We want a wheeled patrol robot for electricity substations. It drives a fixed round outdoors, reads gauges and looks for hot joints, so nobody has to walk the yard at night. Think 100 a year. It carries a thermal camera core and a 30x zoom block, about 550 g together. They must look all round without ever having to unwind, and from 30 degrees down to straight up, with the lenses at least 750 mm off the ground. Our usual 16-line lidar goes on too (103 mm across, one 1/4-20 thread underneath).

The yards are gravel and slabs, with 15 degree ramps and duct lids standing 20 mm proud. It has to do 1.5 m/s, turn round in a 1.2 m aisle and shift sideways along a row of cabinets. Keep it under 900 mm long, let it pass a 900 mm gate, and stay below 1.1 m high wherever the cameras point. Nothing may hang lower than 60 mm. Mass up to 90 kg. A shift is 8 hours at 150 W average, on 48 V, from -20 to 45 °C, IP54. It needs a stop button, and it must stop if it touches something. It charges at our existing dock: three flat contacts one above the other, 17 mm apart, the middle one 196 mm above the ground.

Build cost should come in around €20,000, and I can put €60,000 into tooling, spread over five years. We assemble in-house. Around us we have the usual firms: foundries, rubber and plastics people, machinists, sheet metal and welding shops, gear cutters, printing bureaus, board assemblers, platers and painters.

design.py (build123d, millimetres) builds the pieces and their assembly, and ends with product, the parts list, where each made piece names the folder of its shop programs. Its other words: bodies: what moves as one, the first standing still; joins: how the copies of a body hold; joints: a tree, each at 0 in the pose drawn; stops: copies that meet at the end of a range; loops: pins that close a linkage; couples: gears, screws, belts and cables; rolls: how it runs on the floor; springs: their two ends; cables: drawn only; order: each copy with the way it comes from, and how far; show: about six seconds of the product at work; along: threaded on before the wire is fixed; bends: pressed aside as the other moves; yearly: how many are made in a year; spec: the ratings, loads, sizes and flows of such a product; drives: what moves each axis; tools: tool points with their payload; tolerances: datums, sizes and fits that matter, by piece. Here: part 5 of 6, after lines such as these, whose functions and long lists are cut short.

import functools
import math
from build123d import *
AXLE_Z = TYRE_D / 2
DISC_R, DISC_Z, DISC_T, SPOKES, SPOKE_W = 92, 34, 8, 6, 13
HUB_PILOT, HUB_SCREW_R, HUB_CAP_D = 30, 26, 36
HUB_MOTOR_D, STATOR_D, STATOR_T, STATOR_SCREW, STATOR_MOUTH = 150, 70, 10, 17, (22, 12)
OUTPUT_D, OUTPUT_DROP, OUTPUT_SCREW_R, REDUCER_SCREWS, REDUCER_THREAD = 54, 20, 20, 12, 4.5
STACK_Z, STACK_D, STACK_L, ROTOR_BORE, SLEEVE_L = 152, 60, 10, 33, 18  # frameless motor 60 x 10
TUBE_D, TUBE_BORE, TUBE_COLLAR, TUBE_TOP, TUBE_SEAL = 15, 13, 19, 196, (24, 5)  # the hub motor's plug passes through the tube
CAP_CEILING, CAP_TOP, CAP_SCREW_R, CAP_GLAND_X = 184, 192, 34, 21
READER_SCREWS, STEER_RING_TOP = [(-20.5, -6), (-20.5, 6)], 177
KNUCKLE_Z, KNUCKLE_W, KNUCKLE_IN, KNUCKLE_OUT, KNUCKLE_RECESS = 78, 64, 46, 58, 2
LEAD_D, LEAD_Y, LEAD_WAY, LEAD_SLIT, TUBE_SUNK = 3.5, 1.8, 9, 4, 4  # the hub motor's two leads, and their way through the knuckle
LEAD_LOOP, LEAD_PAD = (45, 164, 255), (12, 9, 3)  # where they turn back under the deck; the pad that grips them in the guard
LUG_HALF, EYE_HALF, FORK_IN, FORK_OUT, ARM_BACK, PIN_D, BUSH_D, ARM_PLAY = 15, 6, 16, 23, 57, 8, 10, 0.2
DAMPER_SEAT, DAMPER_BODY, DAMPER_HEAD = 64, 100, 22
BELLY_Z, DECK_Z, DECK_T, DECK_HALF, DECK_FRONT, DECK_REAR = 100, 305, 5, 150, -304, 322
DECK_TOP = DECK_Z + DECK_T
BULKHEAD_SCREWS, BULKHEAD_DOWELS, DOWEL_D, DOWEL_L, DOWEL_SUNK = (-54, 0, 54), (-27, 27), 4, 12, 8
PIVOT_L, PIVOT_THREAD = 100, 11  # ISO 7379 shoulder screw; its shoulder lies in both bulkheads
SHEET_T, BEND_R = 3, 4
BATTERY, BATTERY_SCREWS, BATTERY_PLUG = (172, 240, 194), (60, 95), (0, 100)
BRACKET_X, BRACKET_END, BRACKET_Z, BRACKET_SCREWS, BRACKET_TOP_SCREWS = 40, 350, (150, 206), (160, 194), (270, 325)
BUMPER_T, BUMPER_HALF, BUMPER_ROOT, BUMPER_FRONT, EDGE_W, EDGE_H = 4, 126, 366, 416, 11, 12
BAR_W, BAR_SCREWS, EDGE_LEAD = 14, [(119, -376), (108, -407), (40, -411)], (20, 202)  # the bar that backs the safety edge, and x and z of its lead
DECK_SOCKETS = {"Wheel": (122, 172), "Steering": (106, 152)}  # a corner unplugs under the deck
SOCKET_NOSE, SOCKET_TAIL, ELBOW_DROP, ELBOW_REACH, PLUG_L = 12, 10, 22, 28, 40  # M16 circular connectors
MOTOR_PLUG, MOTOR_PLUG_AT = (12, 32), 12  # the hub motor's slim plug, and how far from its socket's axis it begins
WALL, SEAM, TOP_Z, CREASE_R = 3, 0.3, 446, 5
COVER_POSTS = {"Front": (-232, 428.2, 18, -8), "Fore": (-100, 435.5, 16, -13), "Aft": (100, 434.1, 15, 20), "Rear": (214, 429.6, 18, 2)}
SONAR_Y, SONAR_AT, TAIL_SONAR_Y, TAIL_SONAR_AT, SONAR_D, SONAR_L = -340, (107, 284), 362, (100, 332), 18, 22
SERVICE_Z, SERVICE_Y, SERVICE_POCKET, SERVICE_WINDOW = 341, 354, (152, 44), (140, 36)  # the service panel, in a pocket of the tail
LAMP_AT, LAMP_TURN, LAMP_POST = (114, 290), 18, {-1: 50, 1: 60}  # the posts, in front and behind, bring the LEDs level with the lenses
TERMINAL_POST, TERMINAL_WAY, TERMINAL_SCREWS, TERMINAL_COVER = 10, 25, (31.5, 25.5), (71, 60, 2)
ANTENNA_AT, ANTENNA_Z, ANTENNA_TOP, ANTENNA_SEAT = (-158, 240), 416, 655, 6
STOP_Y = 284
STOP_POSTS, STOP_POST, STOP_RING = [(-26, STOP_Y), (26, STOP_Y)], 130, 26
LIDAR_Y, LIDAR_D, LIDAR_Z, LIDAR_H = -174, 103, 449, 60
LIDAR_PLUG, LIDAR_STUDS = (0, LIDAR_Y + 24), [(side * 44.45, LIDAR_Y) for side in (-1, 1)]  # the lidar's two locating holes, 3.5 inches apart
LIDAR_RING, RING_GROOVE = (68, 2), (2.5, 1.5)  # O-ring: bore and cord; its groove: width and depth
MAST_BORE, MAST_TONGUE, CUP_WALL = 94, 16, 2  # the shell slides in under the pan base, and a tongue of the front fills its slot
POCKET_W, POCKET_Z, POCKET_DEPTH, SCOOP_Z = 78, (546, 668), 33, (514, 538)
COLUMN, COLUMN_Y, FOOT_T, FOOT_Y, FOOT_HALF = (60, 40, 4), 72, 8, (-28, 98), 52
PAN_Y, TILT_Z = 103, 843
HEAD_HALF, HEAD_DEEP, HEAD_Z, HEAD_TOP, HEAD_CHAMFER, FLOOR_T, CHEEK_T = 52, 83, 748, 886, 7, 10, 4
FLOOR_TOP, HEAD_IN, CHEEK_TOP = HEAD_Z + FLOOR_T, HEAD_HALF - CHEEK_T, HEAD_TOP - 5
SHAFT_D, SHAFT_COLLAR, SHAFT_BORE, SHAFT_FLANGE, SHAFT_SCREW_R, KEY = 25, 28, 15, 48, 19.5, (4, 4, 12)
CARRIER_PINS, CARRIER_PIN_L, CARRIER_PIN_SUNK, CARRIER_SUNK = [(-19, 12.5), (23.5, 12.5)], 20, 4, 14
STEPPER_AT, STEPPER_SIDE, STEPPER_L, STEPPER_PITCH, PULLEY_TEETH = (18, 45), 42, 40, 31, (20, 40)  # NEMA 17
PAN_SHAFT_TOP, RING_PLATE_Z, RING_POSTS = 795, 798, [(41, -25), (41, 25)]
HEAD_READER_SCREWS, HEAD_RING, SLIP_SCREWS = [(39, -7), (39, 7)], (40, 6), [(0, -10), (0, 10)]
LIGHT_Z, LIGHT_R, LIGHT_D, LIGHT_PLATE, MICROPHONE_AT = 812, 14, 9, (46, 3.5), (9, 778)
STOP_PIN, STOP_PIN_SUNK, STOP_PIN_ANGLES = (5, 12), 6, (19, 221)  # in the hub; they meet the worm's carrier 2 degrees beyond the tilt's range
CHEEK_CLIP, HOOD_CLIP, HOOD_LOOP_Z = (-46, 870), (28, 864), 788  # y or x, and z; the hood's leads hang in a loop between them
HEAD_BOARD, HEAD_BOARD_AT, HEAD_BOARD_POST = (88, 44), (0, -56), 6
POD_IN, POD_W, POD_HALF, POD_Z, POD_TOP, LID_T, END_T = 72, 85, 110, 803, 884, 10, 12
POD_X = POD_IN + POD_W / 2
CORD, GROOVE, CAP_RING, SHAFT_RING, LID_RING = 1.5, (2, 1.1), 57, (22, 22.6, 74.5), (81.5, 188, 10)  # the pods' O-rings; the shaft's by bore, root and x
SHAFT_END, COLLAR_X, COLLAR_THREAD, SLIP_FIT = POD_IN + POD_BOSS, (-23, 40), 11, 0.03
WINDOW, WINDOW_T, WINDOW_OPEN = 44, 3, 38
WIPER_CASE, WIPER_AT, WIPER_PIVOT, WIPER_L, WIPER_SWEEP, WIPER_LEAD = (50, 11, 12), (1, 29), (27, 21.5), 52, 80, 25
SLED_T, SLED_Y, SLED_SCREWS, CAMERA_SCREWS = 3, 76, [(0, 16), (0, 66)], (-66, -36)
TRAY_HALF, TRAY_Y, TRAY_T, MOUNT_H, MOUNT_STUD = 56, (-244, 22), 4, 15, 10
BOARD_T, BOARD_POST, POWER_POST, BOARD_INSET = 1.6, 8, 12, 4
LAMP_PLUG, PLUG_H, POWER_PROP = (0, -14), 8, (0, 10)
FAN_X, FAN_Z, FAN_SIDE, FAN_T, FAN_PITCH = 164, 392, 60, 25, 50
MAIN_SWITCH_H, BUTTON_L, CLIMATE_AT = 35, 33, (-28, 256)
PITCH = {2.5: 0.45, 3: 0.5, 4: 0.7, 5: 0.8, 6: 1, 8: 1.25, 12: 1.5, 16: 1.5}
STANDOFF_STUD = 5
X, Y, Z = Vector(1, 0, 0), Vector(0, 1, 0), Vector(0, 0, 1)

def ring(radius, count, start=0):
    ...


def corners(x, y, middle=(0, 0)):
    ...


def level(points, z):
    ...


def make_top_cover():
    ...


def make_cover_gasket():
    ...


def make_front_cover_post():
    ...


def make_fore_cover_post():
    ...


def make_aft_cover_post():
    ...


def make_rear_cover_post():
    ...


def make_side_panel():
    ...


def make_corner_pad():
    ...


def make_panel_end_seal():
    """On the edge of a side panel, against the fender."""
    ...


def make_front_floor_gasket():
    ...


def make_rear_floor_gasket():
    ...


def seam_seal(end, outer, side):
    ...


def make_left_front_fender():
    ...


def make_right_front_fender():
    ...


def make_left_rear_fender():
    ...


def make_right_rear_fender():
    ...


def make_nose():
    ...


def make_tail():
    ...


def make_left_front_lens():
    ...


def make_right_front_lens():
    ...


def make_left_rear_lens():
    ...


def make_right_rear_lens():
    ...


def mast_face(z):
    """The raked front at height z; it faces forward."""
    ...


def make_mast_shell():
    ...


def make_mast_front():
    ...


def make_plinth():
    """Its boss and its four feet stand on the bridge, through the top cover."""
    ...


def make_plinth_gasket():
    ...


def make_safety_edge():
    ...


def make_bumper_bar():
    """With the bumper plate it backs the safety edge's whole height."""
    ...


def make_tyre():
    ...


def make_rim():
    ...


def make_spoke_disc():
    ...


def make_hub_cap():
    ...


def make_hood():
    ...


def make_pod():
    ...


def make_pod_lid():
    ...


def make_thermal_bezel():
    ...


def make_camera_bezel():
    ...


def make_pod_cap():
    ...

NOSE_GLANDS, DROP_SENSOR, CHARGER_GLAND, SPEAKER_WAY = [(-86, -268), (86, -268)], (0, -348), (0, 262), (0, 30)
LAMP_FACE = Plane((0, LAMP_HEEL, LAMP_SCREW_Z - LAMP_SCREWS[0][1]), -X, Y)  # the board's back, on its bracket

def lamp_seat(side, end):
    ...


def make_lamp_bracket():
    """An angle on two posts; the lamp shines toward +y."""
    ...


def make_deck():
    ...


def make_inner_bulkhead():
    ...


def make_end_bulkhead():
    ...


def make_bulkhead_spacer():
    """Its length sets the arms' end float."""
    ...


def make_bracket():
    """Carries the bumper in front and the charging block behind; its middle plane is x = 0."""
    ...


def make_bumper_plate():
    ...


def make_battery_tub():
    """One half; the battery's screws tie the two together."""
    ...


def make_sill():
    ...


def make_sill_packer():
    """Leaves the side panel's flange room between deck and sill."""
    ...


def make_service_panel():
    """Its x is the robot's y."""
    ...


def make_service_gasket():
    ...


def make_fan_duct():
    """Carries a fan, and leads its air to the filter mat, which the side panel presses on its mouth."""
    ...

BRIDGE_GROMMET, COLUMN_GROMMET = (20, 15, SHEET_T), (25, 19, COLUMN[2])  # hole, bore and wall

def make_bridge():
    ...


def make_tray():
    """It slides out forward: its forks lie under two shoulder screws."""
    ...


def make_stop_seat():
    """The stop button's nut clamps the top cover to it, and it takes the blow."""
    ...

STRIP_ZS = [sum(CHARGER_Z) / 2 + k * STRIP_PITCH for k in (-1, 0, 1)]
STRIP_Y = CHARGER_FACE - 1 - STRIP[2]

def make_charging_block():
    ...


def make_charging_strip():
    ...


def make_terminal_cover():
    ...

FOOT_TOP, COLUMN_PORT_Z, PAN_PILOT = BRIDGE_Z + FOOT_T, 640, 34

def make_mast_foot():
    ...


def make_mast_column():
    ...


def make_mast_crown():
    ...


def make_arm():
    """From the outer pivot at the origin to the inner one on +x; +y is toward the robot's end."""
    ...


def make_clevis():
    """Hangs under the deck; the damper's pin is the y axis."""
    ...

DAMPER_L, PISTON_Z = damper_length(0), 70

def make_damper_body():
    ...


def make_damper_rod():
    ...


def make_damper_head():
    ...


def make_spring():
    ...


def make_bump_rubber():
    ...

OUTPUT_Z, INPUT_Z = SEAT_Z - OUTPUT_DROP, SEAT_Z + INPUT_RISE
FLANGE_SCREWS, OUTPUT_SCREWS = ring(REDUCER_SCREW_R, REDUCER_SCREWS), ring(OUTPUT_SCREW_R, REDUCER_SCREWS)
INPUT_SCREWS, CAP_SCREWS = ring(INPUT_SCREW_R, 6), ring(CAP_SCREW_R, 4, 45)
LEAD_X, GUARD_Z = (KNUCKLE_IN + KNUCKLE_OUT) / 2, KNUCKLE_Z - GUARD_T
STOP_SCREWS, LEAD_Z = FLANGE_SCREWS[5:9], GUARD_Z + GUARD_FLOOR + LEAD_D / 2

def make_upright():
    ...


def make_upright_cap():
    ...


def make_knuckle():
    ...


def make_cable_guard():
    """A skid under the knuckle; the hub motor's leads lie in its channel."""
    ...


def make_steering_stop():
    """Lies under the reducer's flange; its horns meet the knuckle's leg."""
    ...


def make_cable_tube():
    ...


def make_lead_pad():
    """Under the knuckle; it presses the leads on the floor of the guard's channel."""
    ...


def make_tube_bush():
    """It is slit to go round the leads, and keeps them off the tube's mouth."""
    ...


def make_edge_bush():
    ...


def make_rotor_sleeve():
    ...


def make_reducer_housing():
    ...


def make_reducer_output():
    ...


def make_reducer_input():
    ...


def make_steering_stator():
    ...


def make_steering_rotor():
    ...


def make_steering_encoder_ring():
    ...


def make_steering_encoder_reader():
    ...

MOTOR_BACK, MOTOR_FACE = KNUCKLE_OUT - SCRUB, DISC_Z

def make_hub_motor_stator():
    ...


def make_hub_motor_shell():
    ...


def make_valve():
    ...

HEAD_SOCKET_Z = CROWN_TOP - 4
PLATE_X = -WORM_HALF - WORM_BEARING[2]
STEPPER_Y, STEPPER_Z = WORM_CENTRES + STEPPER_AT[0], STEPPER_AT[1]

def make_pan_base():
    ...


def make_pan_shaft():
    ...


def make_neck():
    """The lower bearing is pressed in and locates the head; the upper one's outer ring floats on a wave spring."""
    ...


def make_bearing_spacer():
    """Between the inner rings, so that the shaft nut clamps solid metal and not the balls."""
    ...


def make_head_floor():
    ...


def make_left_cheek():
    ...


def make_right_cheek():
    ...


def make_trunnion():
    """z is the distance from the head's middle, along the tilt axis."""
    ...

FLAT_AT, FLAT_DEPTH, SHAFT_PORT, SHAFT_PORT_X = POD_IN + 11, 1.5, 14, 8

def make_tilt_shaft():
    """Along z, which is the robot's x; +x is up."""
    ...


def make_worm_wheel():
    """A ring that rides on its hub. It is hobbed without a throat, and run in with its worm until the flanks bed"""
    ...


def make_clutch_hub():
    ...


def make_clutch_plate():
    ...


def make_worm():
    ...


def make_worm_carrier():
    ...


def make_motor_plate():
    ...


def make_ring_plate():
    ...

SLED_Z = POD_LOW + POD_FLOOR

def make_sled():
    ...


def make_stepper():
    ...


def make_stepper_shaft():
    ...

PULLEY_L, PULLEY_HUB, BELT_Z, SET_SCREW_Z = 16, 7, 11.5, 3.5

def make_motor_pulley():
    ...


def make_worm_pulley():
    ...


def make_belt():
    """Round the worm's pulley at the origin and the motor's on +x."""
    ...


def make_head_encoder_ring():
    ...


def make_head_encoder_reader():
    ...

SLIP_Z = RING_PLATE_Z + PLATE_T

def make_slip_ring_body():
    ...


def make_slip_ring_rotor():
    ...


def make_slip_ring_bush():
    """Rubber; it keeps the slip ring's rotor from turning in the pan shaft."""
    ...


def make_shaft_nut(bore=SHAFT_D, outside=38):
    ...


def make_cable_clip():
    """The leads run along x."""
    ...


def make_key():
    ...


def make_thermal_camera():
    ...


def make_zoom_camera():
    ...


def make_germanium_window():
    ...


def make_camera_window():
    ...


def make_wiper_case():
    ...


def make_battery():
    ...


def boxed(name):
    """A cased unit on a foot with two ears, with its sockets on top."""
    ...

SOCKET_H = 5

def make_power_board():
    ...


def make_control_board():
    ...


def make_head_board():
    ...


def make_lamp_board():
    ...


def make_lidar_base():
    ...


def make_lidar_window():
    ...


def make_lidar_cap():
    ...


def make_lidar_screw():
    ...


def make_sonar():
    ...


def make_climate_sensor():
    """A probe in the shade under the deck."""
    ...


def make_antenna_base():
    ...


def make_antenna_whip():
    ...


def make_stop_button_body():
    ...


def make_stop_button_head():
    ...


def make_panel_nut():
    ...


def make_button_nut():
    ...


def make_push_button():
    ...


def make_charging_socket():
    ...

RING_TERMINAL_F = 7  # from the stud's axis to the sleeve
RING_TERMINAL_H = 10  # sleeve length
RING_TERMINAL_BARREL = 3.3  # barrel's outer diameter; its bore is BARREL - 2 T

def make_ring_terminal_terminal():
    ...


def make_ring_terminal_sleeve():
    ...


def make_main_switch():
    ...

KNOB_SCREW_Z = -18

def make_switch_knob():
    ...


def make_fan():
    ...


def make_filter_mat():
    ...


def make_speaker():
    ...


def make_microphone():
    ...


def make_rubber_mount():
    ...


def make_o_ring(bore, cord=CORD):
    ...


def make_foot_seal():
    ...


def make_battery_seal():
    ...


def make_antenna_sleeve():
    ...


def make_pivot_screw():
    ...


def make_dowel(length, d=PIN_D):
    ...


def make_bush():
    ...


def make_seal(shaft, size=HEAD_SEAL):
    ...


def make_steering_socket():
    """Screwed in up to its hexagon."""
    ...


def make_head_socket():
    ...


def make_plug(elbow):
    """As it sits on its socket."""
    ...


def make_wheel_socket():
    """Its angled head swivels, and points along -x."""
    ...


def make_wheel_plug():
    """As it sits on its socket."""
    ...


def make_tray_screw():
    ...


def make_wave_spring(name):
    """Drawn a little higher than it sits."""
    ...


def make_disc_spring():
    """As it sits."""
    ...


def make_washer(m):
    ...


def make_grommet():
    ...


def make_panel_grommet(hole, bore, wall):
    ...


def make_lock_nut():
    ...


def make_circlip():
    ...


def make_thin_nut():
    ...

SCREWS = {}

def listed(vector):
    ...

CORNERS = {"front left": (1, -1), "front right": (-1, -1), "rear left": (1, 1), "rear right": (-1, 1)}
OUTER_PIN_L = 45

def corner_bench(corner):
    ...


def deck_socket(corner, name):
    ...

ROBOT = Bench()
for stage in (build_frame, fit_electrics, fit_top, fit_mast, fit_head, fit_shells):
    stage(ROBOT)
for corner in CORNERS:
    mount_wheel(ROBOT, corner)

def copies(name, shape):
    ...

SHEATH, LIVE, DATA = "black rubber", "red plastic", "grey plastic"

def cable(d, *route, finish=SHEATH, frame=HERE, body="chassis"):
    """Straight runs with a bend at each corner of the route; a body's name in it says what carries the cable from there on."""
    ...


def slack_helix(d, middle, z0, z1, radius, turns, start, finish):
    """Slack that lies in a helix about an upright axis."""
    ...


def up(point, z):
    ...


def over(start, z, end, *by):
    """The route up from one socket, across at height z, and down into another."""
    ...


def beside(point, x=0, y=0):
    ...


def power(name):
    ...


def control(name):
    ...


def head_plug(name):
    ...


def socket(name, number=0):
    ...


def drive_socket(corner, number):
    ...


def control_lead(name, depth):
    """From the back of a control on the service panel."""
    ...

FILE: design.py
def wire_supply():
    back = SERVICE_Y - SHEET_T - MAIN_SWITCH_H
    for x, finish in ((-3.6, LIVE), (3.6, SHEATH)):
        cable(4.5, *over((x, BATTERY_PLUG[1], DECK_TOP + 5), 376, beside(power("battery"), x), (30 + x, 150)), finish=finish)
        cable(4.5, *up(beside(power("switch"), x), 366), (4 + x, 268, 366), (x, back - 22, SERVICE_Z), (x, back, SERVICE_Z), finish=LIVE)
        cable(4.5, *over(beside(power("contactor"), 1.7 * x), 386, socket("Contactor", x > 0)), finish=LIVE)
    cable(2.8, *over((0, BATTERY_PLUG[1] - 6, DECK_TOP + 5), 399, socket("Computer", 1), (-12, 60), (-12, -70)), finish=DATA)
    lug = STRIP_Y - TERMINAL_POST - RING_TERMINAL_BARREL / 2
    for k, z, finish in zip((1, 0, -1), STRIP_ZS[::-1], (LIVE, SHEATH, DATA)):
        gland = beside((*CHARGER_GLAND, z), 0, 2.3 * k)
        cable(2.2, *over(beside(power("dock"), 0, -4 * k), 350 + 3 * k, gland, (64, 241 + 3 * k), (24, 241 + 3 * k)), (TERMINAL_WAY, 320, z), (TERMINAL_WAY, lug, z), (RING_TERMINAL_F + RING_TERMINAL_H, lug, z), finish=finish)
    socket_back = control_lead("charger", 20)
    cable(4, *socket_back, (48, 318, 384), (84, 250, 384), *up(power("charger"), 384)[::-1])
    cable(5.5, *over(power("chopper"), 394, socket("Brake chopper")))
    for rail in ("24 V", "12 V"):
        cable(5, *over(power(rail), 358, socket(f"Converter {rail}"), (1.15 * power(rail)[0], 140)))
    cable(4, *over(power("computer"), 408, socket("Computer", 3), (22, 20)))
    cable(3.5, *over(power("router"), 418, socket("Radio router", 5), (-30, 110)))
    cable(3.5, *over(power("control"), 416, control("supply"), (24, 100), (24, -230)))
    cable(3, *up(power("lidar"), 412), *level([(-20, 100), (-20, -110), beside((*LIDAR_PLUG, 0), -3)[:2]], 412), beside((*LIDAR_PLUG, LIDAR_Z), -3))


def wire_corner(corner):
    (side, end), (bench, out) = CORNERS[corner], corner_bench(corner)
    upright, knuckle = f"{corner} upright", f"{corner} knuckle"
    if end > 0:
        cable(5.5, *over(power(corner), 410, drive_socket(corner, 2)))
    else:
        cable(5.5, *over(power(corner), 353, (side * 90, -20, 410), (side * 90, 135)), *up(drive_socket(corner, 2), 410)[::-1])

    def local(*points):
        return [bench.at(x, y * out.Y, z) for x, y, z in points]

    for k, (name, d) in enumerate(zip(DECK_SOCKETS, (6, 5.5))):
        cable(d, *over(drive_socket(corner, k), 412, tuple((deck_socket(corner, name) * Pos(0, 0, -SOCKET_TAIL)).position)))
    gland_x, arch, (turn_x, loop_y, loop_z) = CAP_GLAND_X, DECK_Z - ELBOW_DROP, LEAD_LOOP
    x, y = DECK_SOCKETS["Wheel"]
    for k in (-LEAD_Y, LEAD_Y):  # from the plug to the pad under the knuckle 370 mm hang free, to take the steering's twist
        loop = [(side * u, end * (v + k), z) for u, v, z in ((x - MOTOR_PLUG_AT - MOTOR_PLUG[1], y, arch), (turn_x, y, arch), LEAD_LOOP, (x + 25, loop_y, loop_z))]
        cable(LEAD_D, *loop, upright, *local((0, k, loop_z), (0, k, TUBE_TOP)),
              knuckle, *local((0, k, LEAD_Z), (LEAD_X + 1, k, LEAD_Z), (LEAD_X - 1, k, AXLE_Z), (KNUCKLE_OUT + STATOR_MOUTH[1], k, AXLE_Z)))
    x, y = DECK_SOCKETS["Steering"]
    elbow = [(side * (x + ELBOW_REACH + k), end * y, arch) for k in (0, 14)]
    cable(5.5, *elbow, upright, *local((gland_x, 0, arch), (gland_x, 0, CAP_CEILING - 4), (gland_x + 3, 0, STACK_Z + STACK_L + 8), (gland_x + 3, 0, STACK_Z + STACK_L + 4.5)))
    cable(2, *local((gland_x, 2, 181), (gland_x, 14, 181), (0, 22, 181), (-16.5, 17, 181), (-16.5, 11, 181)), body=upright, finish=DATA)


def wire_signals():
    bus = {corner: [beside(drive_socket(corner, 3), CORNERS[corner][0] * k) for k in (-2.5, 2.5)] for corner in CORNERS}
    cable(3.2, *over(control("drives"), 402, bus["front right"][0], (-80, -170), (-80, -70)), finish=DATA)
    for a, b, k in (("front right", "rear right", 1), ("rear right", "rear left", 0), ("rear left", "front left", 1)):
        cable(3.2, *over(bus[a][k], 399, bus[b][k]), finish=DATA)
    cable(3.2, *over(socket("Computer", 2), 402, control("computer"), (20, -220)), finish=DATA)
    cable(4.5, *over(socket("Computer"), 404, socket("Radio router", 1)), finish=DATA)
    cable(4.5, *up(socket("Radio router", 2), 385), (3, LIDAR_PLUG[1], 420), (3, LIDAR_PLUG[1], LIDAR_Z), finish=DATA)
    cable(3, *over(socket("Radio router"), 380, (*ANTENNA_AT, ANTENNA_Z - 12), (-80, -170), (-80, 200)))

    # Up the mast to the head's plug, and from its socket to the slip ring
    starts = ((power("head"), 400, ()), (bus["front left"][0], 404, ((90, 18),)), (socket("Radio router", 3), 422, ()), (socket("Radio router", 4), 416, ()))
    for (start, z, by), (x, y), d in zip(starts, ring(3.1, 4, 90), (4, 3.2, 4.5, 4.5)):
        column, pan = (x, COLUMN_Y + y), (x, PAN_Y + y)
        cable(d, *over(start, z, (*column, COLUMN_PORT_Z - 10 - 0.6 * y), *by), (*pan, COLUMN_PORT_Z + 8 - 0.6 * y), (*pan, HEAD_SOCKET_Z - PLUG_L), finish=SHEATH if d == 4 else DATA)
    for start, finish in ((0, SHEATH), (120, DATA), (240, DATA)):  # 24 V with CAN, and each camera's Ethernet
        slack_helix(2.4, (0, PAN_Y), HEAD_SOCKET_Z + SOCKET_TAIL, SLIP_Z - 36.1, 5.5, 2.5, start, finish)

    # The stop circuit
    supply, chain, status, edge, coil, button, reset, release = (socket("Safety controller", number) for number in range(8))
    cable(4, *over(power("safety"), 390, supply, (-10, 200)))
    cable(3.6, *over(socket("Contactor", 2), 383, coil, (-30, 254), (10, 254)))
    cable(3.2, *over((0, STOP_Y, TOP_Z - 42), 391, (18, 304, 391))[:-1], (44, 304, 391), *up(button, 391)[::-1])
    for name, end, z in (("reset", reset, 387), ("release", release, 396)):
        pin = control_lead(name, BUTTON_L)
        cable(2.6, pin[0], beside(pin[0], 0, -10), (pin[0][0], pin[0][1] - 10, z), (end[0] - 10, pin[0][1] - 10, z), *up(end, z)[::-1])
    stops = {corner: [beside(drive_socket(corner, 4), CORNERS[corner][0] * k) for k in (-2.5, 2.5)] for corner in CORNERS}
    cable(3.6, *over(chain, 402, stops["rear left"][0], (53, 200), (96, 130)))
    for a, b, k, by in (("rear left", "front left", 1, [(130, 40), (130, -40)]), ("front left", "front right", 0, []), ("front right", "rear right", 1, [(-130, -40), (-130, 40)])):
        cable(3.6, *over(stops[a][k], 404, stops[b][k], *by))
    cable(2.6, *over(status, 394, control("safety"), (54, 130), (54, -225)), finish=DATA)
    gland, (x, z) = beside((*NOSE_GLANDS[1], 246), 0, 1.6), EDGE_LEAD
    cable(2.8, *over(edge, 388, gland, (78, 130), (78, -230)), (x, -246, 246), (x, -246, z), (x, -BUMPER_FRONT - 2, z))

    for corner, (side, end) in CORNERS.items():
        face, top = lamp_seat(side, end) * Location(LAMP_FACE) * Pos(*LAMP_PLUG), BOARD_T + PLUG_H
        lamp = [tuple((face * Pos(0, -drop, out)).position) for drop, out in ((22, -32), (22, top + 10.5), (0, top + 10.5), (0, top))]  # under the bracket, and up into the plug
        if end < 0:
            x, z = side * SONAR_AT[0], SONAR_AT[1]
            cable(2.8, *up(control(f"{corner} lamp"), lamp[0][2]), *lamp[1:])
            cable(2.8, *over(control(f"{corner} sonar"), 340, beside((*NOSE_GLANDS[side > 0], 266), 0, -1.6)), (x, -298, z), (x, SONAR_Y + SONAR_L + SOCKET_H, z), finish=DATA)
        else:
            x, z = side * TAIL_SONAR_AT[0], TAIL_SONAR_AT[1]
            cable(2.8, *over(control(f"{corner} lamp"), 430, lamp[0], (side * 57, -230), (side * 57, 240)), *lamp[1:])
            cable(2.8, *over(control(f"{corner} sonar"), 426, (side * 76, 312, z), (side * 51, 270)), (x, 312, z), (x, TAIL_SONAR_Y - SONAR_L - SOCKET_H, z), finish=DATA)
    cable(2.8, *over(control("drop sonar"), 346, beside((*NOSE_GLANDS[0], 252), 0, 1.6), (-60, -268)), (*DROP_SENSOR, 252), (*DROP_SENSOR, BRACKET_Z[1] + SONAR_L + SOCKET_H), finish=DATA)
    cable(2.8, *over(control("inertial unit"), 354, socket("Inertial unit")), finish=DATA)
    cable(2.8, *over(control("climate sensor"), 424, (*CLIMATE_AT, DECK_Z + 8), (-38, 200)), finish=DATA)
    for side, name in ((1, "left fan"), (-1, "right fan")):
        x, z = side * (FAN_X - FAN_T / 2), FAN_Z + 20
        cable(2.4, *up(control(name), 398), *level([(side * 40, -225), (side * 48, -190), (side * 90, -180), (side * 156, -125)], 398), (x, -70, z), (x, -FAN_SIDE / 2, z))
    scoop = mast_face(sum(SCOOP_Z) / 2)
    magnet = [tuple(scoop.from_local_coords((0, 4, -POCKET_DEPTH - CUP_WALL - k))) for k in (24, 5)]
    cable(2.4, *up(control("speaker"), 432), *level([(14, -270), (14, 0), (0, magnet[0][1])], 432), *magnet)


def wire_head():
    def lead(d, *route, finish=SHEATH):
        cable(d, *route, finish=finish, frame=Pos(0, PAN_Y, 0), body="head")

    top = SLIP_Z + 2
    lead(3, *up((-3, -4, top), 816), (-10, -25, 814), (-10, -25, 788), *up(head_plug("supply"), 783)[::-1])
    lead(3, *over(head_plug("tilt motor"), 871, (14, -STEPPER_Y, TILT_Z + PLATE_X + STEPPER_L)))
    lead(3, *up(head_plug("pan motor"), 788), (-24, -14, 788), (-22, 6, 808), (-14, 18, 820), (-14, STEPPER_Y - STEPPER_SIDE / 2, 820))
    lead(2.4, *up(head_plug("pan encoder"), 790), (30, -24, 790), (30, -12, 790), finish=DATA)
    lead(2.4, *over(head_plug("tilt encoder"), 788, (39, -50, 812)), (39, 32, 812), (39, 32, TILT_Z - 12), finish=DATA)
    x, wall, (clip_y, clip_z), (ear_x, ear_z) = HEAD_IN - 2, WALL + 2 - HEAD_DEEP, CHEEK_CLIP, MICROPHONE_AT
    for d, name, k, by, end in ((1.5, "microphone", 1, [], [(-28, ear_z), (ear_x - 3, ear_z)]), (2, "light", -1, [(-15, -54), (32, -54)], [(0, LIGHT_Z + LIGHT_PLATE[0] / 2)])):
        rise = over(head_plug(name), 782 - 1.5 * k, (x, clip_y + 11 + k, clip_z + k), *by)
        loop = [(x, clip_y - 11 - k, clip_z + k), (x, clip_y - 11 - k, HOOD_LOOP_Z + k), (x, wall + 4 + k, HOOD_LOOP_Z + k), (x - 4 + k, wall, HOOD_CLIP[1] + k)]  # the hood lifts clear with both plugs in
        lead(d, *rise, *loop, *[(u, wall, z) for u, z in [(end[0][0], HOOD_CLIP[1] + k), *end]])
    for d, x, z, y in ((2, 0, WIPER_LEAD, -POD_HALF), (1.2, 16.5, -16.5, WINDOW_T - POD_HALF)):  # the wiper and the window's heater hang on the zoom camera's interface
        lead(d, "cameras", (POD_X + x, y, TILT_Z + z), (POD_X + x, -84, TILT_Z + z))
    for side, name in ((-1, "thermal camera"), (1, "zoom camera")):
        x = SHAFT_PORT_X + side * 2.5
        aside = 18.5 + 2 * side
        supply = [*up(head_plug(name), 793 + 1.4 * side), (aside, -40, 793 + 1.4 * side), (aside, -25, 810), (aside, 10, 810 + 3 * side)]
        for start, y, finish in ((supply, -2, SHEATH), ([*up((x - 2, 7, top), 810), (x, 26.5, 818)], 2, DATA)):
            r = 24.5 + y  # a loose turn round the tilt shaft
            loop = [(x, r, TILT_Z - 4), (x, r, TILT_Z + r), "cameras", (x, -r, TILT_Z + r), (x, -r, TILT_Z - r - 1), (x, y, TILT_Z - r - 1)]
            lead(2.4, *start, *loop, (x, y, TILT_Z), (side * (POD_X + y), y, TILT_Z), (side * (POD_X + y), -14, TILT_Z), finish=finish)


wire_supply()
for corner in CORNERS:
    wire_corner(corner)
wire_signals()
wire_head()


# ---------------------------------------------------------------- Pieces

GREY, BLUE, BLACK, RED = "#58595b paint", "#2f86e8 paint", "#1c1c1e paint", "#d01818 plastic"
ALLOY, SHEET_ALLOY, NYLON = "aluminium 6061-T6", "aluminium 5052-H32", "PA12"


def made(material, finish, *names, **more):
    return {name: {"folder": name.lower().replace(" ", "_"), "material": material, "finish": finish, **more} for name in names}


def bought(name, finish, material, grams, threads=None):
    return {"bought": name, "finish": finish, "material": material, "grams": grams, **({"threads": threads} if threads else {})}


def thread(d, points, way, length, male=False, pitch=None):
    return [{"male": male, "d": d, "pitch": pitch or PITCH[d], "from": listed(p), "to": listed(Vector(p) + way * length)} for p in points]


REDUCER = "strain wave gearbox, size 17, 80:1, hollow shaft, with crossed roller output bearing and seals"
STEERING_MOTOR = "frameless motor 60 x 10, 48 V, 0.5 N m, with Hall sensors"
HUB_MOTOR = "geared hub servo motor 48 V 200 W, 14 N m, 120 rpm, with encoder, brake 16 N m, and two leads rated for 360 degrees of twist a metre"
DAMPER = "oil damper, 16 mm piston, with spring seat"
STEPPER = "stepper motor NEMA 17 x 40, 24 V 1.5 A, 0.4 N m"
WIPER = "camera window wiper with its gear motor and EPDM blade, 12 V 2 W, 0.1 N m, self-parking, IP66"
SLIP_RING = "capsule slip ring 12.5 mm, 18 ways of 2 A, with two Ethernet channels"
LIDAR = "16-line lidar 12 V 8 W, Ethernet"
ANTENNA = "whip antenna 2.4 and 5.8 GHz, M8 stud"
STOP_BUTTON = "emergency stop button 22 mm, 2 NC, 24 V 3 A"
MAIN_SWITCH = "rotary main switch 22 mm, 60 V 40 A"
CONNECTORS = {"Wheel": "keyed, 3 ways of 15 A and 8 of 2 A", "Steering": "key B, 3 ways of 10 A and 9 of 2 A", "Head": "key C, 14 ways of 3 A, shielded"}
COUPLING = thread(14, [(0, 0, SOCKET_NOSE)], -Z, 8, True, 1)
ORIGIN = [(0, 0, 0)]

PIECES = {
    **made("ASA", GREY, "Nose", "Tail", "Side panel", "Mast shell"),
    **made(NYLON, GREY, "Left front fender", "Right front fender", "Left rear fender", "Right rear fender", "Mast front", "Hood"),
    **made("ASA", "#2f86e8 plastic", "Top cover"),
    **made("resin", RED, "Left front lens", "Right front lens", "Left rear lens", "Right rear lens"),
    **made(NYLON, "white plastic", "Fan duct", *[f"{name} cover post" for name in COVER_POSTS]),
    **made(ALLOY, GREY, "Plinth", "Bumper plate", "Bumper bar", "Pan base", "Neck", "Head floor", "Left cheek", "Right cheek", "Trunnion", "Pod", "Pod cap", "Thermal bezel", "Camera bezel"),
    **made(ALLOY, BLUE, "Pod lid"),
    **made(ALLOY, "#3f78b8 paint", "Rim", inside=BLACK),
    **made(ALLOY, BLACK, "Spoke disc"),
    **made(ALLOY, "black anodised", "Deck", "End bulkhead", "Inner bulkhead", "Bulkhead spacer", "Bracket", "Arm", "Clevis", "Upright", "Upright cap", "Knuckle", "Steering stop", "Sill packer"),
    **made(ALLOY, "aluminium", "Hub cap", "Rotor sleeve", "Tray", "Mast foot", "Mast column", "Mast crown", "Worm carrier", "Motor plate", "Ring plate", "Sled", "Stop seat", "Lamp bracket"),
    **made("foam", "black foam", "Plinth gasket", "Service gasket", "Front floor gasket", "Rear floor gasket"),
    **made(SHEET_ALLOY, BLACK, "Battery tub", "Service panel"),
    **made(SHEET_ALLOY, GREY, "Sill"),
    **made(SHEET_ALLOY, "aluminium", "Bridge"),
    **made("stainless steel 304", "stainless steel", "Cable tube", "Bearing spacer", "Clutch hub", "Clutch plate"),
    **made("stainless steel 304", "stainless steel", "Tilt shaft", threads=thread(SHAFT_COLLAR, [(0, 0, COLLAR_X[0])], Z, COLLAR_THREAD, True, 1.5)),
    **made("stainless steel 304", "stainless steel", "Pan shaft", threads=thread(SHAFT_D, [(0, 0, PAN_SHAFT_TOP)], -Z, 11, True, 1.5)),
    **made("alloy steel 42CrMo4", "steel", "Worm"),
    **made("phosphor bronze", "bronze", "Worm wheel"),
    **made("spring steel", BLACK, "Spring"),
    **made("acetal (POM)", "black plastic", "Charging block", "Terminal cover", "Cable guard"),
    **made("copper", "nickel", "Charging strip"),
    **made("FR4", "green", "Power board", "Control board", "Head board", "Lamp board"),
    "Tyre": bought("tubeless tyre 276 x 86 for an 8 inch rim", "#2a2a2c rubber", "rubber", 1000),
    "Valve": bought("clamp-in tyre valve, 90 degrees, M8, with its rubber seal", "black anodised", "aluminium", 7, thread(8, [(0, 0, 5)], -Z, 7, True)),
    "Valve nut": {"bought": "ISO4035 M8"},
    "Hub motor stator": bought(HUB_MOTOR, BLACK, "steel", 1600, thread(6, level(corners(STATOR_SCREW, STATOR_SCREW), MOTOR_BACK), Z, STATOR_T)),
    "Hub motor shell": bought(HUB_MOTOR, BLACK, "aluminium", 1600, thread(5, level(ring(HUB_SCREW_R, SPOKES, 180 / SPOKES), MOTOR_FACE), -Z, 9.5)),
    "Reducer housing": bought(REDUCER, "blackened steel", "steel", 680),
    "Reducer output": bought(REDUCER, "steel", "steel", 200, thread(3, level(OUTPUT_SCREWS, OUTPUT_Z), Z, REDUCER_THREAD)),
    "Reducer input": bought(REDUCER, "steel", "steel", 120, thread(3, level(INPUT_SCREWS, INPUT_Z), -Z, REDUCER_THREAD)),
    "Steering stator": bought(STEERING_MOTOR, "copper", "steel", 140),
    "Steering rotor": bought(STEERING_MOTOR, "nickel", "steel", 54),
    "Steering encoder ring": bought("magnetic ring 34 x 15 for an absolute encoder, on a hub", "steel", "steel", 14, thread(3, [(TUBE_D / 2, 0, STEER_RING_TOP - 2.5)], X, 9.5)),
    "Steering encoder reader": bought("absolute encoder read head 5 V, 17 bit, RS-485", "green plastic", "plastic", 4),
    "Damper body": bought(DAMPER, "#1f7fe0 paint", "aluminium", 110),

    "Damper rod": bought(DAMPER, "chrome", "steel", 45, thread(8, [(0, 0, DAMPER_L - 12)], -Z, 12, True)),
    "Damper head": bought("damper eye M8 with spring seat", BLACK, "aluminium", 22, thread(8, [(0, 0, DAMPER_L - DAMPER_HEAD - 2)], Z, DAMPER_HEAD - 9)),
    "Bump rubber": bought("bump stop 18 x 8 x 32, cellular polyurethane", "black rubber", "rubber", 4),
    "Lead pad": bought("rubber pad 12 x 9 x 3, self-adhesive", "black rubber", "rubber EPDM", 0.4),
    "Tube seal": bought("shaft seal 15 x 24 x 5", "black rubber", "rubber NBR", 2.5),
    "Tube bush": bought("split cable bush for a 13 mm hole, bore 10", "black plastic", "nylon", 0.5),
    "Edge bush": bought("rubber cable sleeve 4.7 x 2.8 x 17", "black rubber", "rubber EPDM", 0.2),
    "Wheel socket": bought(f"angled panel socket M16, swivelling, {CONNECTORS['Wheel']}, IP67", "nickel", "brass", 32,
                           thread(16, ORIGIN, -Z, SOCKET_TAIL, True) + thread(10, [(-MOTOR_PLUG_AT, 0, ELBOW_DROP)], -X, 8, True, 0.75)),
    "Wheel plug": bought(f"circular motor plug 12 mm, {CONNECTORS['Wheel']}, IP67", "black plastic", "plastic", 8, thread(10, [(-MOTOR_PLUG_AT, 0, ELBOW_DROP)], -X, 8, False, 0.75)),
    "Steering socket": bought(f"circular panel socket M16, {CONNECTORS['Steering']}, IP67", "nickel", "brass", 16, thread(16, ORIGIN, -Z, SOCKET_TAIL, True) + COUPLING),
    "Head socket": bought(f"circular flange socket M16, with its gasket, {CONNECTORS['Head']}, IP67", "nickel", "brass", 22, COUPLING),
    **{f"{name} plug": bought(f"circular cable plug M16, {CONNECTORS[name]}, IP67", "black plastic", "plastic", 24, thread(14, [(0, 0, 4)], Z, 8, False, 1)) for name in ("Steering", "Head")},
    "Bush": bought("flanged plain bush 8 x 10 x 5.5, PTFE lined", "bronze", "bronze", 2),
    "Pivot screw": bought(f"shoulder screw ISO 7379 {PIN_D} x {PIVOT_L}, M6", "black zinc flake", "steel", 47, thread(6, [(0, 0, -PIVOT_L)], -Z, PIVOT_THREAD, True)),
    "Pivot wave spring": bought("wave spring washer DIN137 B 8.4 x 15 x 0.8, for M8, free height 3", "black zinc flake", "spring steel", 0.8) | {"flexible": True},
    "Pivot washer": bought("hardened washer 6.4 x 12 x 1.6, ISO 7089, 300 HV", "black zinc flake", "steel", 1),
    "Pivot nut": {"bought": "ISO7040 M6", "finish": "black zinc flake"},
    "Outer pin": {"bought": f"ISO2338 {PIN_D}x{OUTER_PIN_L}", "finish": "stainless steel"},
    "Damper pin": {"bought": f"ISO2338 {PIN_D}x{2 * LUG_HALF}", "finish": "stainless steel"},
    "Dowel": {"bought": f"ISO2338 {DOWEL_D}x{DOWEL_L}", "finish": "stainless steel"},
    "Battery": bought("LiFePO4 battery pack 48 V 30 Ah with BMS on CAN, protection, thermistor, and heating mats with thermostat and thermal fuse", "dark grey paint", "aluminium", 14000, thread(6, level(corners(*BATTERY_SCREWS), BELLY_Z + SHEET_T), Z, 10)),
    "Main switch": bought(MAIN_SWITCH, "black plastic", "plastic", 70, thread(22, ORIGIN, -Z, 13, True, 1)),
    "Switch knob": bought(MAIN_SWITCH, "red plastic", "plastic", 12, thread(4, [(4, 0, KNOB_SCREW_Z)], X, 12)),
    "Panel nut": bought("panel nut M22 x 1", "black plastic", "plastic", 4, thread(22, ORIGIN, Z, 6, False, 1)),
    "Stop button body": bought(STOP_BUTTON, "#c9c9c9 plastic", "plastic", 40, thread(22, ORIGIN, -Z, 16, True, 1)),
    "Stop button head": bought(STOP_BUTTON, "#e0563c plastic", "plastic", 10),
    "Stop button seal": {"bought": f"ORING {STOP_RING}x{CORD}"},
    "Push button": bought("panel push button 16 mm, momentary, flush, 3 A", "stainless steel", "steel", 14, thread(16, ORIGIN, -Z, 15, True, 1)),
    "Charging socket": bought("circular panel socket M16, 3 ways of 7 A, IP67, with cap", "black plastic", "plastic", 14, thread(16, ORIGIN, -Z, 12, True, 1)),
    "Button nut": bought("panel nut M16 x 1", "nickel", "brass", 2, thread(16, ORIGIN, Z, 3, False, 1)),
    "Ring terminal": bought("crimp ring terminal M4, red, 0.5-1.5 mm2", "tin", "copper, tinned", 0.56),
    "Terminal sleeve": bought("crimp ring terminal M4, red, 0.5-1.5 mm2", "red plastic", "pvc", 0.08),
    "Servo drive": bought("two-axis servo drive 48 V, 10 A and 25 A peak, CANopen, with brake output, safe stop, safe direction, safe speed limit and safe torque off, to 70 C", "black paint", "aluminium", 380),
    "Computer": bought("fanless computer 12 V 30 W, with two CAN ports, to 70 C", "dark grey paint", "aluminium", 800),
    "Radio router": bought("radio router with 4-port Ethernet switch, 12 V 8 W, to 70 C", "dark grey paint", "aluminium", 220),
    "Converter 24 V": bought("DC converter 48 V to 24 V, 5 A", "aluminium", "aluminium", 120),
    "Converter 12 V": bought("DC converter 48 V to 12 V, 10 A", "aluminium", "aluminium", 120),
    "Contactor": bought("DC contactor 60 V 50 A with mirror contact, coil 24 V 2 W", "black plastic", "plastic", 150),
    "Safety controller": bought("safety controller 24 V 3 W, with inputs for stop button, safety edge, reset and feedback, and timed outputs, to 70 C", "yellow plastic", "plastic", 160),
    "Brake chopper": bought("brake chopper 48 V, cutting in at 58 V, with its resistor, 250 W for a minute", "aluminium", "aluminium", 190),
    "Inertial unit": bought("inertial sensor, 9 axes, 5 V 0.3 W", "orange paint", "aluminium", 25),
    "Climate sensor": bought("temperature and humidity probe M12, with filter cap, 5 V 0.1 W", "white plastic", "plastic", 10, thread(12, ORIGIN, -Z, 8, True)),
    "Fan": bought("axial fan 60 x 60 x 25, 12 V 2 W, 38 m3/h", "black plastic", "plastic", 64),
    "Rubber mount": bought("rubber buffer mount 15 x 15 M4, stud 10 mm and tapped hole", "black rubber", "rubber", 7, thread(4, ORIGIN, -Z, MOUNT_STUD, True) + thread(4, [(0, 0, MOUNT_H)], -Z, 5)),
    "Tray screw": bought("shoulder screw 5 x 4, M4 x 4, thread lock", "stainless steel", "steel", 3, thread(4, ORIGIN, -Z, 4, True)),
    "Safety edge": bought("safety edge 12 mm, 8.2 kohm, 24 V, with moulded corners", "#8e8f91 rubber", "rubber", 70),
    "Sonar": bought("ultrasonic sensor 18 mm, 12 V 0.3 W, IP67, with M8 socket", "black plastic", "plastic", 14),
    "Lidar base": bought(LIDAR, "#b9bcc0 paint", "aluminium", 300, thread(6.35, ORIGIN, Z, 9, False, 1.27)),
    "Lidar window": bought(LIDAR, "#1d2f4d plastic", "plastic", 330),
    "Lidar cap": bought(LIDAR, "#d9dadc paint", "aluminium", 200),
    "Lidar screw": bought("socket cap screw 1/4-20 x 1/2", "stainless steel", "steel", 6, thread(6.35, ORIGIN, -Z, 12.7, True, 1.27)),
    "Antenna base": bought(ANTENNA, "#3a3b3d plastic", "brass", 25, thread(8, ORIGIN, -Z, 12, True)),
    "Antenna whip": bought(ANTENNA, "#d5d6d8 plastic", "plastic", 10),
    "Washer": {"bought": "ISO7089 M8"},
    "Small washer": {"bought": "ISO7089 M4"},
    "Grommet": bought("sleeve grommet 10 x 6 x 11", "black rubber", "rubber EPDM", 1),
    "Bridge grommet": bought("rubber grommet for a 20 mm hole, 20 x 15, 3 mm panel", "black rubber", "rubber EPDM", 2) | {"flexible": True},
    "Column grommet": bought("rubber grommet for a 25 mm hole, 25 x 19, 4 mm panel", "black rubber", "rubber EPDM", 3) | {"flexible": True},
    "Antenna sleeve": bought("rubber sleeve 16.4 x 12.6 x 16", "black rubber", "rubber EPDM", 1.5),
    "Lidar seal": {"bought": "ORING 68x2"},
    "Foot seal": bought("closed-cell EPDM foam strip 3 x 3, self-adhesive", "black foam", "foam", 1),
    "Cover gasket": bought("closed-cell EPDM foam strip 6 x 5, self-adhesive", "black foam", "foam", 8),
    **{f"{name} seal": bought("closed-cell EPDM foam strip 6 x 5, self-adhesive", "black foam", "foam", 0.5) for name in ("Front panel", "Rear panel", "Left front", "Right front", "Left rear", "Right rear")},
    "Corner pad": bought("closed-cell EPDM foam strip 8 x 5, self-adhesive", "black foam", "foam", 0.1),
    "Panel end seal": bought("closed-cell EPDM foam strip 3 x 1.5, self-adhesive", "black foam", "foam", 0.1),
    "Battery seal": bought("closed-cell EPDM foam ring 52 x 32 x 12, self-adhesive", "black foam", "foam", 2),
    "Filter mat": bought("filter mat 96 x 44 x 3, water-repellent, self-adhesive rim", "white foam", "foam", 2),
    "Antenna nut": {"bought": "ISO4035 M8"},
    "Speaker": bought("speaker 28 mm, 8 ohm 2 W, waterproof", "black plastic", "plastic", 8),
    "Microphone": bought("electret microphone 6 mm, 5 V bias", "aluminium", "aluminium", 0.2),
    "Stepper": bought(STEPPER, "black paint", "steel", 272, thread(3, level(corners(STEPPER_PITCH / 2, STEPPER_PITCH / 2), 0), -Z, 4.5)),
    "Stepper shaft": bought(STEPPER, "steel", "steel", 8),
    "Motor pulley": bought(f"timing pulley GT2, {PULLEY_TEETH[0]} teeth, bore 5", "aluminium", "aluminium", 6, thread(4, [(2.5, 0, SET_SCREW_Z)], X, 4.5)),
    "Worm pulley": bought(f"timing pulley GT2, {PULLEY_TEETH[1]} teeth, bore 8", "aluminium", "aluminium", 15, thread(4, [(4, 0, SET_SCREW_Z)], X, 5)),
    "Belt": bought("timing belt GT2 158 x 6", "black rubber", "rubber", 2),
    "Head encoder ring": bought("magnetic ring 40 x 25 for an absolute encoder", "steel", "steel", 20),
    "Head encoder reader": bought("absolute encoder read head 5 V, 18 bit, in a block", "black plastic", "plastic", 12, thread(3, level(HEAD_READER_SCREWS, 0), -Z, 7)),
    "Slip ring body": bought(SLIP_RING, "black plastic", "plastic", 12),
    "Slip ring rotor": bought(SLIP_RING, "black plastic", "plastic", 5),
    "Slip ring bush": bought("rubber sleeve 15.4 x 12.4 x 7", "black rubber", "rubber", 1),
    "Shaft nut": bought("lock nut KM5, M25 x 1.5, thread lock", "steel", "steel", 25, thread(SHAFT_D, ORIGIN, Z, 7, False, 1.5)),
    "Clutch nut": bought("slotted nut DIN 70852, M28 x 1.5, thread lock", "steel", "steel", 38, thread(SHAFT_COLLAR, ORIGIN, Z, 7, False, 1.5)),
    "Disc spring": bought("disc spring DIN 2093 C, 50 x 25.4 x 1.25, 1550 N, free height 2.85", "blackened steel", "spring steel 51CrV4", 14.3),
    "Support ring": bought("support ring 25 x 35 x 2, steel, DIN 988", "steel", "steel", 7.3),
    "Circlip": bought("shaft circlip DIN 471 25 x 1.2, groove 23.9 x 1.3", "blackened steel", "spring steel", 1.8) | {"flexible": True},
    "Carrier pin": {"bought": f"ISO2338 {DOWEL_D}x{CARRIER_PIN_L}", "finish": "stainless steel"},
    "Cable clip": bought("flat cable clip 10 x 10, self-adhesive", "white plastic", "nylon", 0.2),
    "Key": bought("parallel key DIN 6885 A 4 x 4 x 12", "steel", "steel", 1.4),
    "Pan seal": bought("shaft seal 28 x 40 x 7", "black rubber", "rubber NBR", 7),
    "Tilt seal": bought("shaft seal 25 x 40 x 7", "black rubber", "rubber NBR", 8),
    "Thermal camera": bought("thermal camera core 640 x 480 with 25 mm lens, 12 V 3 W, Ethernet", "black paint", "aluminium", 260, thread(3, [(0, y, SLED_Z + SLED_T) for y in CAMERA_SCREWS], Z, 6)),
    "Zoom camera": bought("zoom camera block 1080p, 30x, 12 V 5 W, Ethernet, with terminals for wiper and heater", "black paint", "aluminium", 290, thread(3, [(0, y, SLED_Z + SLED_T) for y in CAMERA_SCREWS], Z, 6)),
    "Germanium window": bought("germanium window 37 x 2, coated", "dark smoked glass", "germanium", 11),
    "Camera window": bought("heated glass window 44 x 44 x 3, 12 V 3 W, with thermostat and thermal fuse", "clear", "glass", 15),
    "Wiper case": bought(WIPER, "black plastic", "plastic", 20),
    "Wiper arm": bought(WIPER, "stainless steel", "steel", 4),
    "Wiper blade": bought(WIPER, "black rubber", "rubber", 0.2),
    "Fill light": bought("LED light 46 mm, four white LEDs with lenses, 12 V 2 W", "white plastic", "aluminium", 14),
    "Stop pin": {"bought": f"ISO2338 {STOP_PIN[0]}x{STOP_PIN[1]}"},
    "Tilt wave spring": bought("crest-to-crest wave spring 26 x 31 x 0.48, three turns, free height 7.6, 130 N at 4", "steel", "spring steel", 2.5) | {"flexible": True},
    "Pan wave spring": bought("bearing preload wave spring 29.4 x 36.6 x 0.46, free height 3.8, 100 N at 2", "steel", "spring steel", 1.4) | {"flexible": True},
    "Cap seal": {"bought": f"ORING {CAP_RING}x{CORD}"},
    "Shaft seal": {"bought": f"ORING {SHAFT_RING[0]}x{CORD}"},
    "Lid seal": bought("O-ring 165 x 1.5", "black rubber", "rubber NBR", 1.2),
    "Cheek seal": bought("closed-cell EPDM foam strip 4 x 1.5, self-adhesive", "black foam", "foam", 0.4),
    "Floor seal": bought("closed-cell EPDM foam strip 6 x 1.5, self-adhesive", "black foam", "foam", 0.2),
    **{f"Bearing {size} {race} ring": {"bought": f"BEARING {size}"} for size in (688, 6805) for race in ("inner", "outer")},
    **{f"Standoff {n}": bought(f"hexagon standoff M{m} x {n} + {STANDOFF_STUD}, stud and hole", "brass", "brass", round(0.022 * m * m * n + 0.3, 1), thread(m, ORIGIN, -Z, STANDOFF_STUD, True) + thread(m, [(0, 0, n)], -Z, min(n - 1, 2 * m + 1)))
       for m, n in ((3, HEAD_BOARD_POST), (3, BOARD_POST), (3, POWER_POST), (3, RING_PLATE_Z - FLOOR_TOP), (3, LAMP_POST[-1]), (3, LAMP_POST[1]), (4, TERMINAL_POST), (4, STOP_POST))},
    "Cable gland": {"bought": "GLAND M12"},
    "Clinch nut": {"bought": "CLINCH M6"},
    "Small clinch nut": {"bought": "CLINCH M4"},
    "Insert": {"bought": "INSERT M3x4"},
    "Post insert": {"bought": "INSERT M4x8"},
    **{name: {"bought": f"{standard} M{m}x{length}", "finish": "black zinc flake"} for name, (standard, m, length) in SCREWS.items()},
}

if __name__ == "__main__":
    assembly = Compound(children=[
        *copies("Nose", make_nose()),  # Nose
        *copies("Tail", make_tail()),  # Tail
        *copies("Side panel", make_side_panel()),  # Side panel
        *copies("Mast shell", make_mast_shell()),  # Mast shell
        *copies("Left front fender", make_left_front_fender()),  # Left front fender
        *copies("Right front fender", make_right_front_fender()),  # Right front fender
        *copies("Left rear fender", make_left_rear_fender()),  # Left rear fender
        *copies("Right rear fender", make_right_rear_fender()),  # Right rear fender
        *copies("Mast front", make_mast_front()),  # Mast front
        *copies("Hood", make_hood()),  # Hood
        *copies("Top cover", make_top_cover()),  # Top cover
        *copies("Front cover post", make_front_cover_post()),  # Front cover post
        *copies("Fore cover post", make_fore_cover_post()),  # Fore cover post
        *copies("Aft cover post", make_aft_cover_post()),  # Aft cover post
        *copies("Rear cover post", make_rear_cover_post()),  # Rear cover post
        *copies("Fan duct", make_fan_duct()),  # Fan duct
        *copies("Left front lens", make_left_front_lens()),  # Left front lens
        *copies("Right front lens", make_right_front_lens()),  # Right front lens
        *copies("Left rear lens", make_left_rear_lens()),  # Left rear lens
        *copies("Right rear lens", make_right_rear_lens()),  # Right rear lens
        *copies("Plinth", make_plinth()),  # Plinth
        *copies("Bumper plate", make_bumper_plate()),  # Bumper plate
        *copies("Bumper bar", make_bumper_bar()),  # Bumper bar
        *copies("Sill", make_sill()),  # Sill
        *copies("Sill packer", make_sill_packer()),  # Sill packer
        *copies("Service panel", make_service_panel()),  # Service panel
        *copies("Service gasket", make_service_gasket()),  # Service gasket
        *copies("Pan base", make_pan_base()),  # Pan base
        *copies("Neck", make_neck()),  # Neck
        *copies("Head floor", make_head_floor()),  # Head floor
        *copies("Left cheek", make_left_cheek()),  # Left cheek
        *copies("Right cheek", make_right_cheek()),  # Right cheek
        *copies("Trunnion", make_trunnion()),  # Trunnion
        *copies("Pod", make_pod()),  # Pod
        *copies("Pod cap", make_pod_cap()),  # Pod cap
        *copies("Thermal bezel", make_thermal_bezel()),  # Thermal bezel
        *copies("Camera bezel", make_camera_bezel()),  # Camera bezel
        *copies("Pod lid", make_pod_lid()),  # Pod lid
        *copies("Rim", make_rim()),  # Rim
        *copies("Spoke disc", make_spoke_disc()),  # Spoke disc
        *copies("Deck", make_deck()),  # Deck
        *copies("End bulkhead", make_end_bulkhead()),  # End bulkhead
        *copies("Inner bulkhead", make_inner_bulkhead()),  # Inner bulkhead
        *copies("Bulkhead spacer", make_bulkhead_spacer()),  # Bulkhead spacer
        *copies("Bracket", make_bracket()),  # Bracket
        *copies("Arm", make_arm()),  # Arm
        *copies("Clevis", make_clevis()),  # Clevis
        *copies("Upright", make_upright()),  # Upright
        *copies("Upright cap", make_upright_cap()),  # Upright cap
        *copies("Knuckle", make_knuckle()),  # Knuckle
        *copies("Cable guard", make_cable_guard()),  # Cable guard
        *copies("Steering stop", make_steering_stop()),  # Steering stop
        *copies("Hub cap", make_hub_cap()),  # Hub cap
        *copies("Rotor sleeve", make_rotor_sleeve()),  # Rotor sleeve
        *copies("Tray", make_tray()),  # Tray
        *copies("Mast foot", make_mast_foot()),  # Mast foot
        *copies("Mast column", make_mast_column()),  # Mast column
        *copies("Mast crown", make_mast_crown()),  # Mast crown
        *copies("Worm carrier", make_worm_carrier()),  # Worm carrier
        *copies("Motor plate", make_motor_plate()),  # Motor plate
        *copies("Ring plate", make_ring_plate()),  # Ring plate
        *copies("Sled", make_sled()),  # Sled
        *copies("Stop seat", make_stop_seat()),  # Stop seat
        *copies("Lamp bracket", make_lamp_bracket()),  # Lamp bracket
        *copies("Plinth gasket", make_plinth_gasket()),  # Plinth gasket
        *copies("Front floor gasket", make_front_floor_gasket()),  # Front floor gasket
        *copies("Rear floor gasket", make_rear_floor_gasket()),  # Rear floor gasket
        *copies("Battery tub", make_battery_tub()),  # Battery tub
        *copies("Bridge", make_bridge()),  # Bridge
        *copies("Cable tube", make_cable_tube()),  # Cable tube
        *copies("Tilt shaft", make_tilt_shaft()),  # Tilt shaft
        *copies("Bearing spacer", make_bearing_spacer()),  # Bearing spacer
        *copies("Pan shaft", make_pan_shaft()),  # Pan shaft
        *copies("Worm", make_worm()),  # Worm
        *copies("Worm wheel", make_worm_wheel()),  # Worm wheel
        *copies("Clutch hub", make_clutch_hub()),  # Clutch hub
        *copies("Clutch plate", make_clutch_plate()),  # Clutch plate
        *copies("Spring", make_spring()),  # Spring
        *copies("Charging block", make_charging_block()),  # Charging block
        *copies("Charging strip", make_charging_strip()),  # Charging strip
        *copies("Terminal cover", make_terminal_cover()),  # Terminal cover
        *copies("Power board", make_power_board()),  # Power board
        *copies("Control board", make_control_board()),  # Control board
        *copies("Head board", make_head_board()),  # Head board
        *copies("Lamp board", make_lamp_board()),  # Lamp board
        *copies("Tyre", make_tyre()),  # Tyre
        *copies("Valve", make_valve()),  # Valve
        *copies("Valve nut", make_thin_nut()),  # Valve nut
        *copies("Hub motor stator", make_hub_motor_stator()),  # Hub motor stator
        *copies("Hub motor shell", make_hub_motor_shell()),  # Hub motor shell
        *copies("Reducer housing", make_reducer_housing()),  # Reducer housing
        *copies("Reducer output", make_reducer_output()),  # Reducer output
        *copies("Reducer input", make_reducer_input()),  # Reducer input
        *copies("Steering stator", make_steering_stator()),  # Steering stator
        *copies("Steering rotor", make_steering_rotor()),  # Steering rotor
        *copies("Steering encoder ring", make_steering_encoder_ring()),  # Steering encoder ring
        *copies("Steering encoder reader", make_steering_encoder_reader()),  # Steering encoder reader
        *copies("Damper body", make_damper_body()),  # Damper body
        *copies("Damper rod", make_damper_rod()),  # Damper rod
        *copies("Damper head", make_damper_head()),  # Damper head
        *copies("Bump rubber", make_bump_rubber()),  # Bump rubber
        *copies("Lead pad", make_lead_pad()),  # Lead pad
        *copies("Tube seal", make_seal(TUBE_D, TUBE_SEAL)),  # Tube seal
        *copies("Tube bush", make_tube_bush()),  # Tube bush
        *copies("Edge bush", make_edge_bush()),  # Edge bush
        *copies("Wheel socket", make_wheel_socket()),  # Wheel socket
        *copies("Steering socket", make_steering_socket()),  # Steering socket
        *copies("Wheel plug", make_wheel_plug()),  # Wheel plug
        *copies("Steering plug", make_plug(True)),  # Steering plug
        *copies("Head socket", make_head_socket()),  # Head socket
        *copies("Head plug", make_plug(False)),  # Head plug
        *copies("Bush", make_bush()),  # Bush
        *copies("Pivot screw", make_pivot_screw()),  # Pivot screw
        *copies("Pivot wave spring", make_wave_spring("Pivot")),  # Pivot wave spring
        *copies("Pivot washer", make_washer(6)),  # Pivot washer
        *copies("Pivot nut", make_lock_nut()),  # Pivot nut
        *copies("Outer pin", make_dowel(OUTER_PIN_L)),  # Outer pin
        *copies("Damper pin", make_dowel(2 * LUG_HALF)),  # Damper pin
        *copies("Dowel", make_dowel(DOWEL_L, DOWEL_D)),  # Dowel
        *copies("Battery", make_battery()),  # Battery
        *copies("Main switch", make_main_switch()),  # Main switch
        *copies("Switch knob", make_switch_knob()),  # Switch knob
        *copies("Panel nut", make_panel_nut()),  # Panel nut
        *copies("Push button", make_push_button()),  # Push button
        *copies("Charging socket", make_charging_socket()),  # Charging socket
        *copies("Button nut", make_button_nut()),  # Button nut
        *copies("Ring terminal", make_ring_terminal_terminal()),  # Ring terminal
        *copies("Terminal sleeve", make_ring_terminal_sleeve()),  # Terminal sleeve
        *copies("Stop button body", make_stop_button_body()),  # Stop button body
        *copies("Stop button head", make_stop_button_head()),  # Stop button head
        *copies("Stop button seal", make_o_ring(STOP_RING)),  # Stop button seal
        *copies("Servo drive", boxed("Servo drive")),  # Servo drive
        *copies("Computer", boxed("Computer")),  # Computer
        *copies("Radio router", boxed("Radio router")),  # Radio router
        *copies("Converter 24 V", boxed("Converter 24 V")),  # Converter 24 V
        *copies("Converter 12 V", boxed("Converter 12 V")),  # Converter 12 V
        *copies("Contactor", boxed("Contactor")),  # Contactor
        *copies("Safety controller", boxed("Safety controller")),  # Safety controller
        *copies("Brake chopper", boxed("Brake chopper")),  # Brake chopper
        *copies("Climate sensor", make_climate_sensor()),  # Climate sensor
        *copies("Inertial unit", boxed("Inertial unit")),  # Inertial unit
        *copies("Fan", make_fan()),  # Fan
        *copies("Rubber mount", make_rubber_mount()),  # Rubber mount
        *copies("Tray screw", make_tray_screw()),  # Tray screw
        *copies("Safety edge", make_safety_edge()),  # Safety edge
        *copies("Sonar", make_sonar()),  # Sonar
        *copies("Lidar base", make_lidar_base()),  # Lidar base
        *copies("Lidar window", make_lidar_window()),  # Lidar window
        *copies("Lidar cap", make_lidar_cap()),  # Lidar cap
        *copies("Lidar screw", make_lidar_screw()),  # Lidar screw
        *copies("Antenna base", make_antenna_base()),  # Antenna base
        *copies("Antenna whip", make_antenna_whip()),  # Antenna whip
        *copies("Washer", make_washer(8)),  # Washer
        *copies("Small washer", make_washer(4)),  # Small washer
        *copies("Grommet", make_grommet()),  # Grommet
        *copies("Bridge grommet", make_panel_grommet(*BRIDGE_GROMMET)),  # Bridge grommet
        *copies("Column grommet", make_panel_grommet(*COLUMN_GROMMET)),  # Column grommet
        *copies("Antenna sleeve", make_antenna_sleeve()),  # Antenna sleeve
        *copies("Lidar seal", make_o_ring(*LIDAR_RING)),  # Lidar seal
        *copies("Foot seal", make_foot_seal()),  # Foot seal
        *copies("Cover gasket", make_cover_gasket()),  # Cover gasket
        *copies("Front panel seal", seam_seal(-1, False, 1)),  # Front panel seal
        *copies("Rear panel seal", seam_seal(1, False, 1)),  # Rear panel seal
        *copies("Left front seal", seam_seal(-1, True, 1)),  # Left front seal
        *copies("Right front seal", seam_seal(-1, True, -1)),  # Right front seal
        *copies("Left rear seal", seam_seal(1, True, 1)),  # Left rear seal
        *copies("Right rear seal", seam_seal(1, True, -1)),  # Right rear seal
        *copies("Corner pad", make_corner_pad()),  # Corner pad
        *copies("Panel end seal", make_panel_end_seal()),  # Panel end seal
        *copies("Battery seal", make_battery_seal()),  # Battery seal
        *copies("Filter mat", make_filter_mat()),  # Filter mat
        *copies("Antenna nut", make_thin_nut()),  # Antenna nut
        *copies("Speaker", make_speaker()),  # Speaker
        *copies("Microphone", make_microphone()),  # Microphone
        *copies("Stepper", make_stepper()),  # Stepper
        *copies("Stepper shaft", make_stepper_shaft()),  # Stepper shaft
        *copies("Motor pulley", make_motor_pulley()),  # Motor pulley
        *copies("Worm pulley", make_worm_pulley()),  # Worm pulley
        *copies("Belt", make_belt()),  # Belt
        *copies("Head encoder ring", make_head_encoder_ring()),  # Head encoder ring
        *copies("Head encoder reader", make_head_encoder_reader()),  # Head encoder reader
        *copies("Slip ring body", make_slip_ring_body()),  # Slip ring body
        *copies("Slip ring rotor", make_slip_ring_rotor()),  # Slip ring rotor
        *copies("Slip ring bush", make_slip_ring_bush()),  # Slip ring bush
        *copies("Shaft nut", make_shaft_nut()),  # Shaft nut
        *copies("Clutch nut", make_shaft_nut(SHAFT_COLLAR, 42)),  # Clutch nut
        *copies("Disc spring", make_disc_spring()),  # Disc spring
        *copies("Support ring", make_washer(SHAFT_D)),  # Support ring
        *copies("Circlip", make_circlip()),  # Circlip
        *copies("Carrier pin", make_dowel(CARRIER_PIN_L, DOWEL_D)),  # Carrier pin
        *copies("Cable clip", make_cable_clip()),  # Cable clip
        *copies("Key", make_key()),  # Key
        *copies("Pan seal", make_seal(SHAFT_COLLAR)),  # Pan seal
        *copies("Tilt seal", make_seal(SHAFT_D)),  # Tilt seal
        *copies("Thermal camera", make_thermal_camera()),  # Thermal camera
        *copies("Zoom camera", make_zoom_camera()),  # Zoom camera
        *copies("Germanium window", make_germanium_window()),  # Germanium window
        *copies("Camera window", make_camera_window()),  # Camera window
        *copies("Wiper case", make_wiper_case()),  # Wiper case
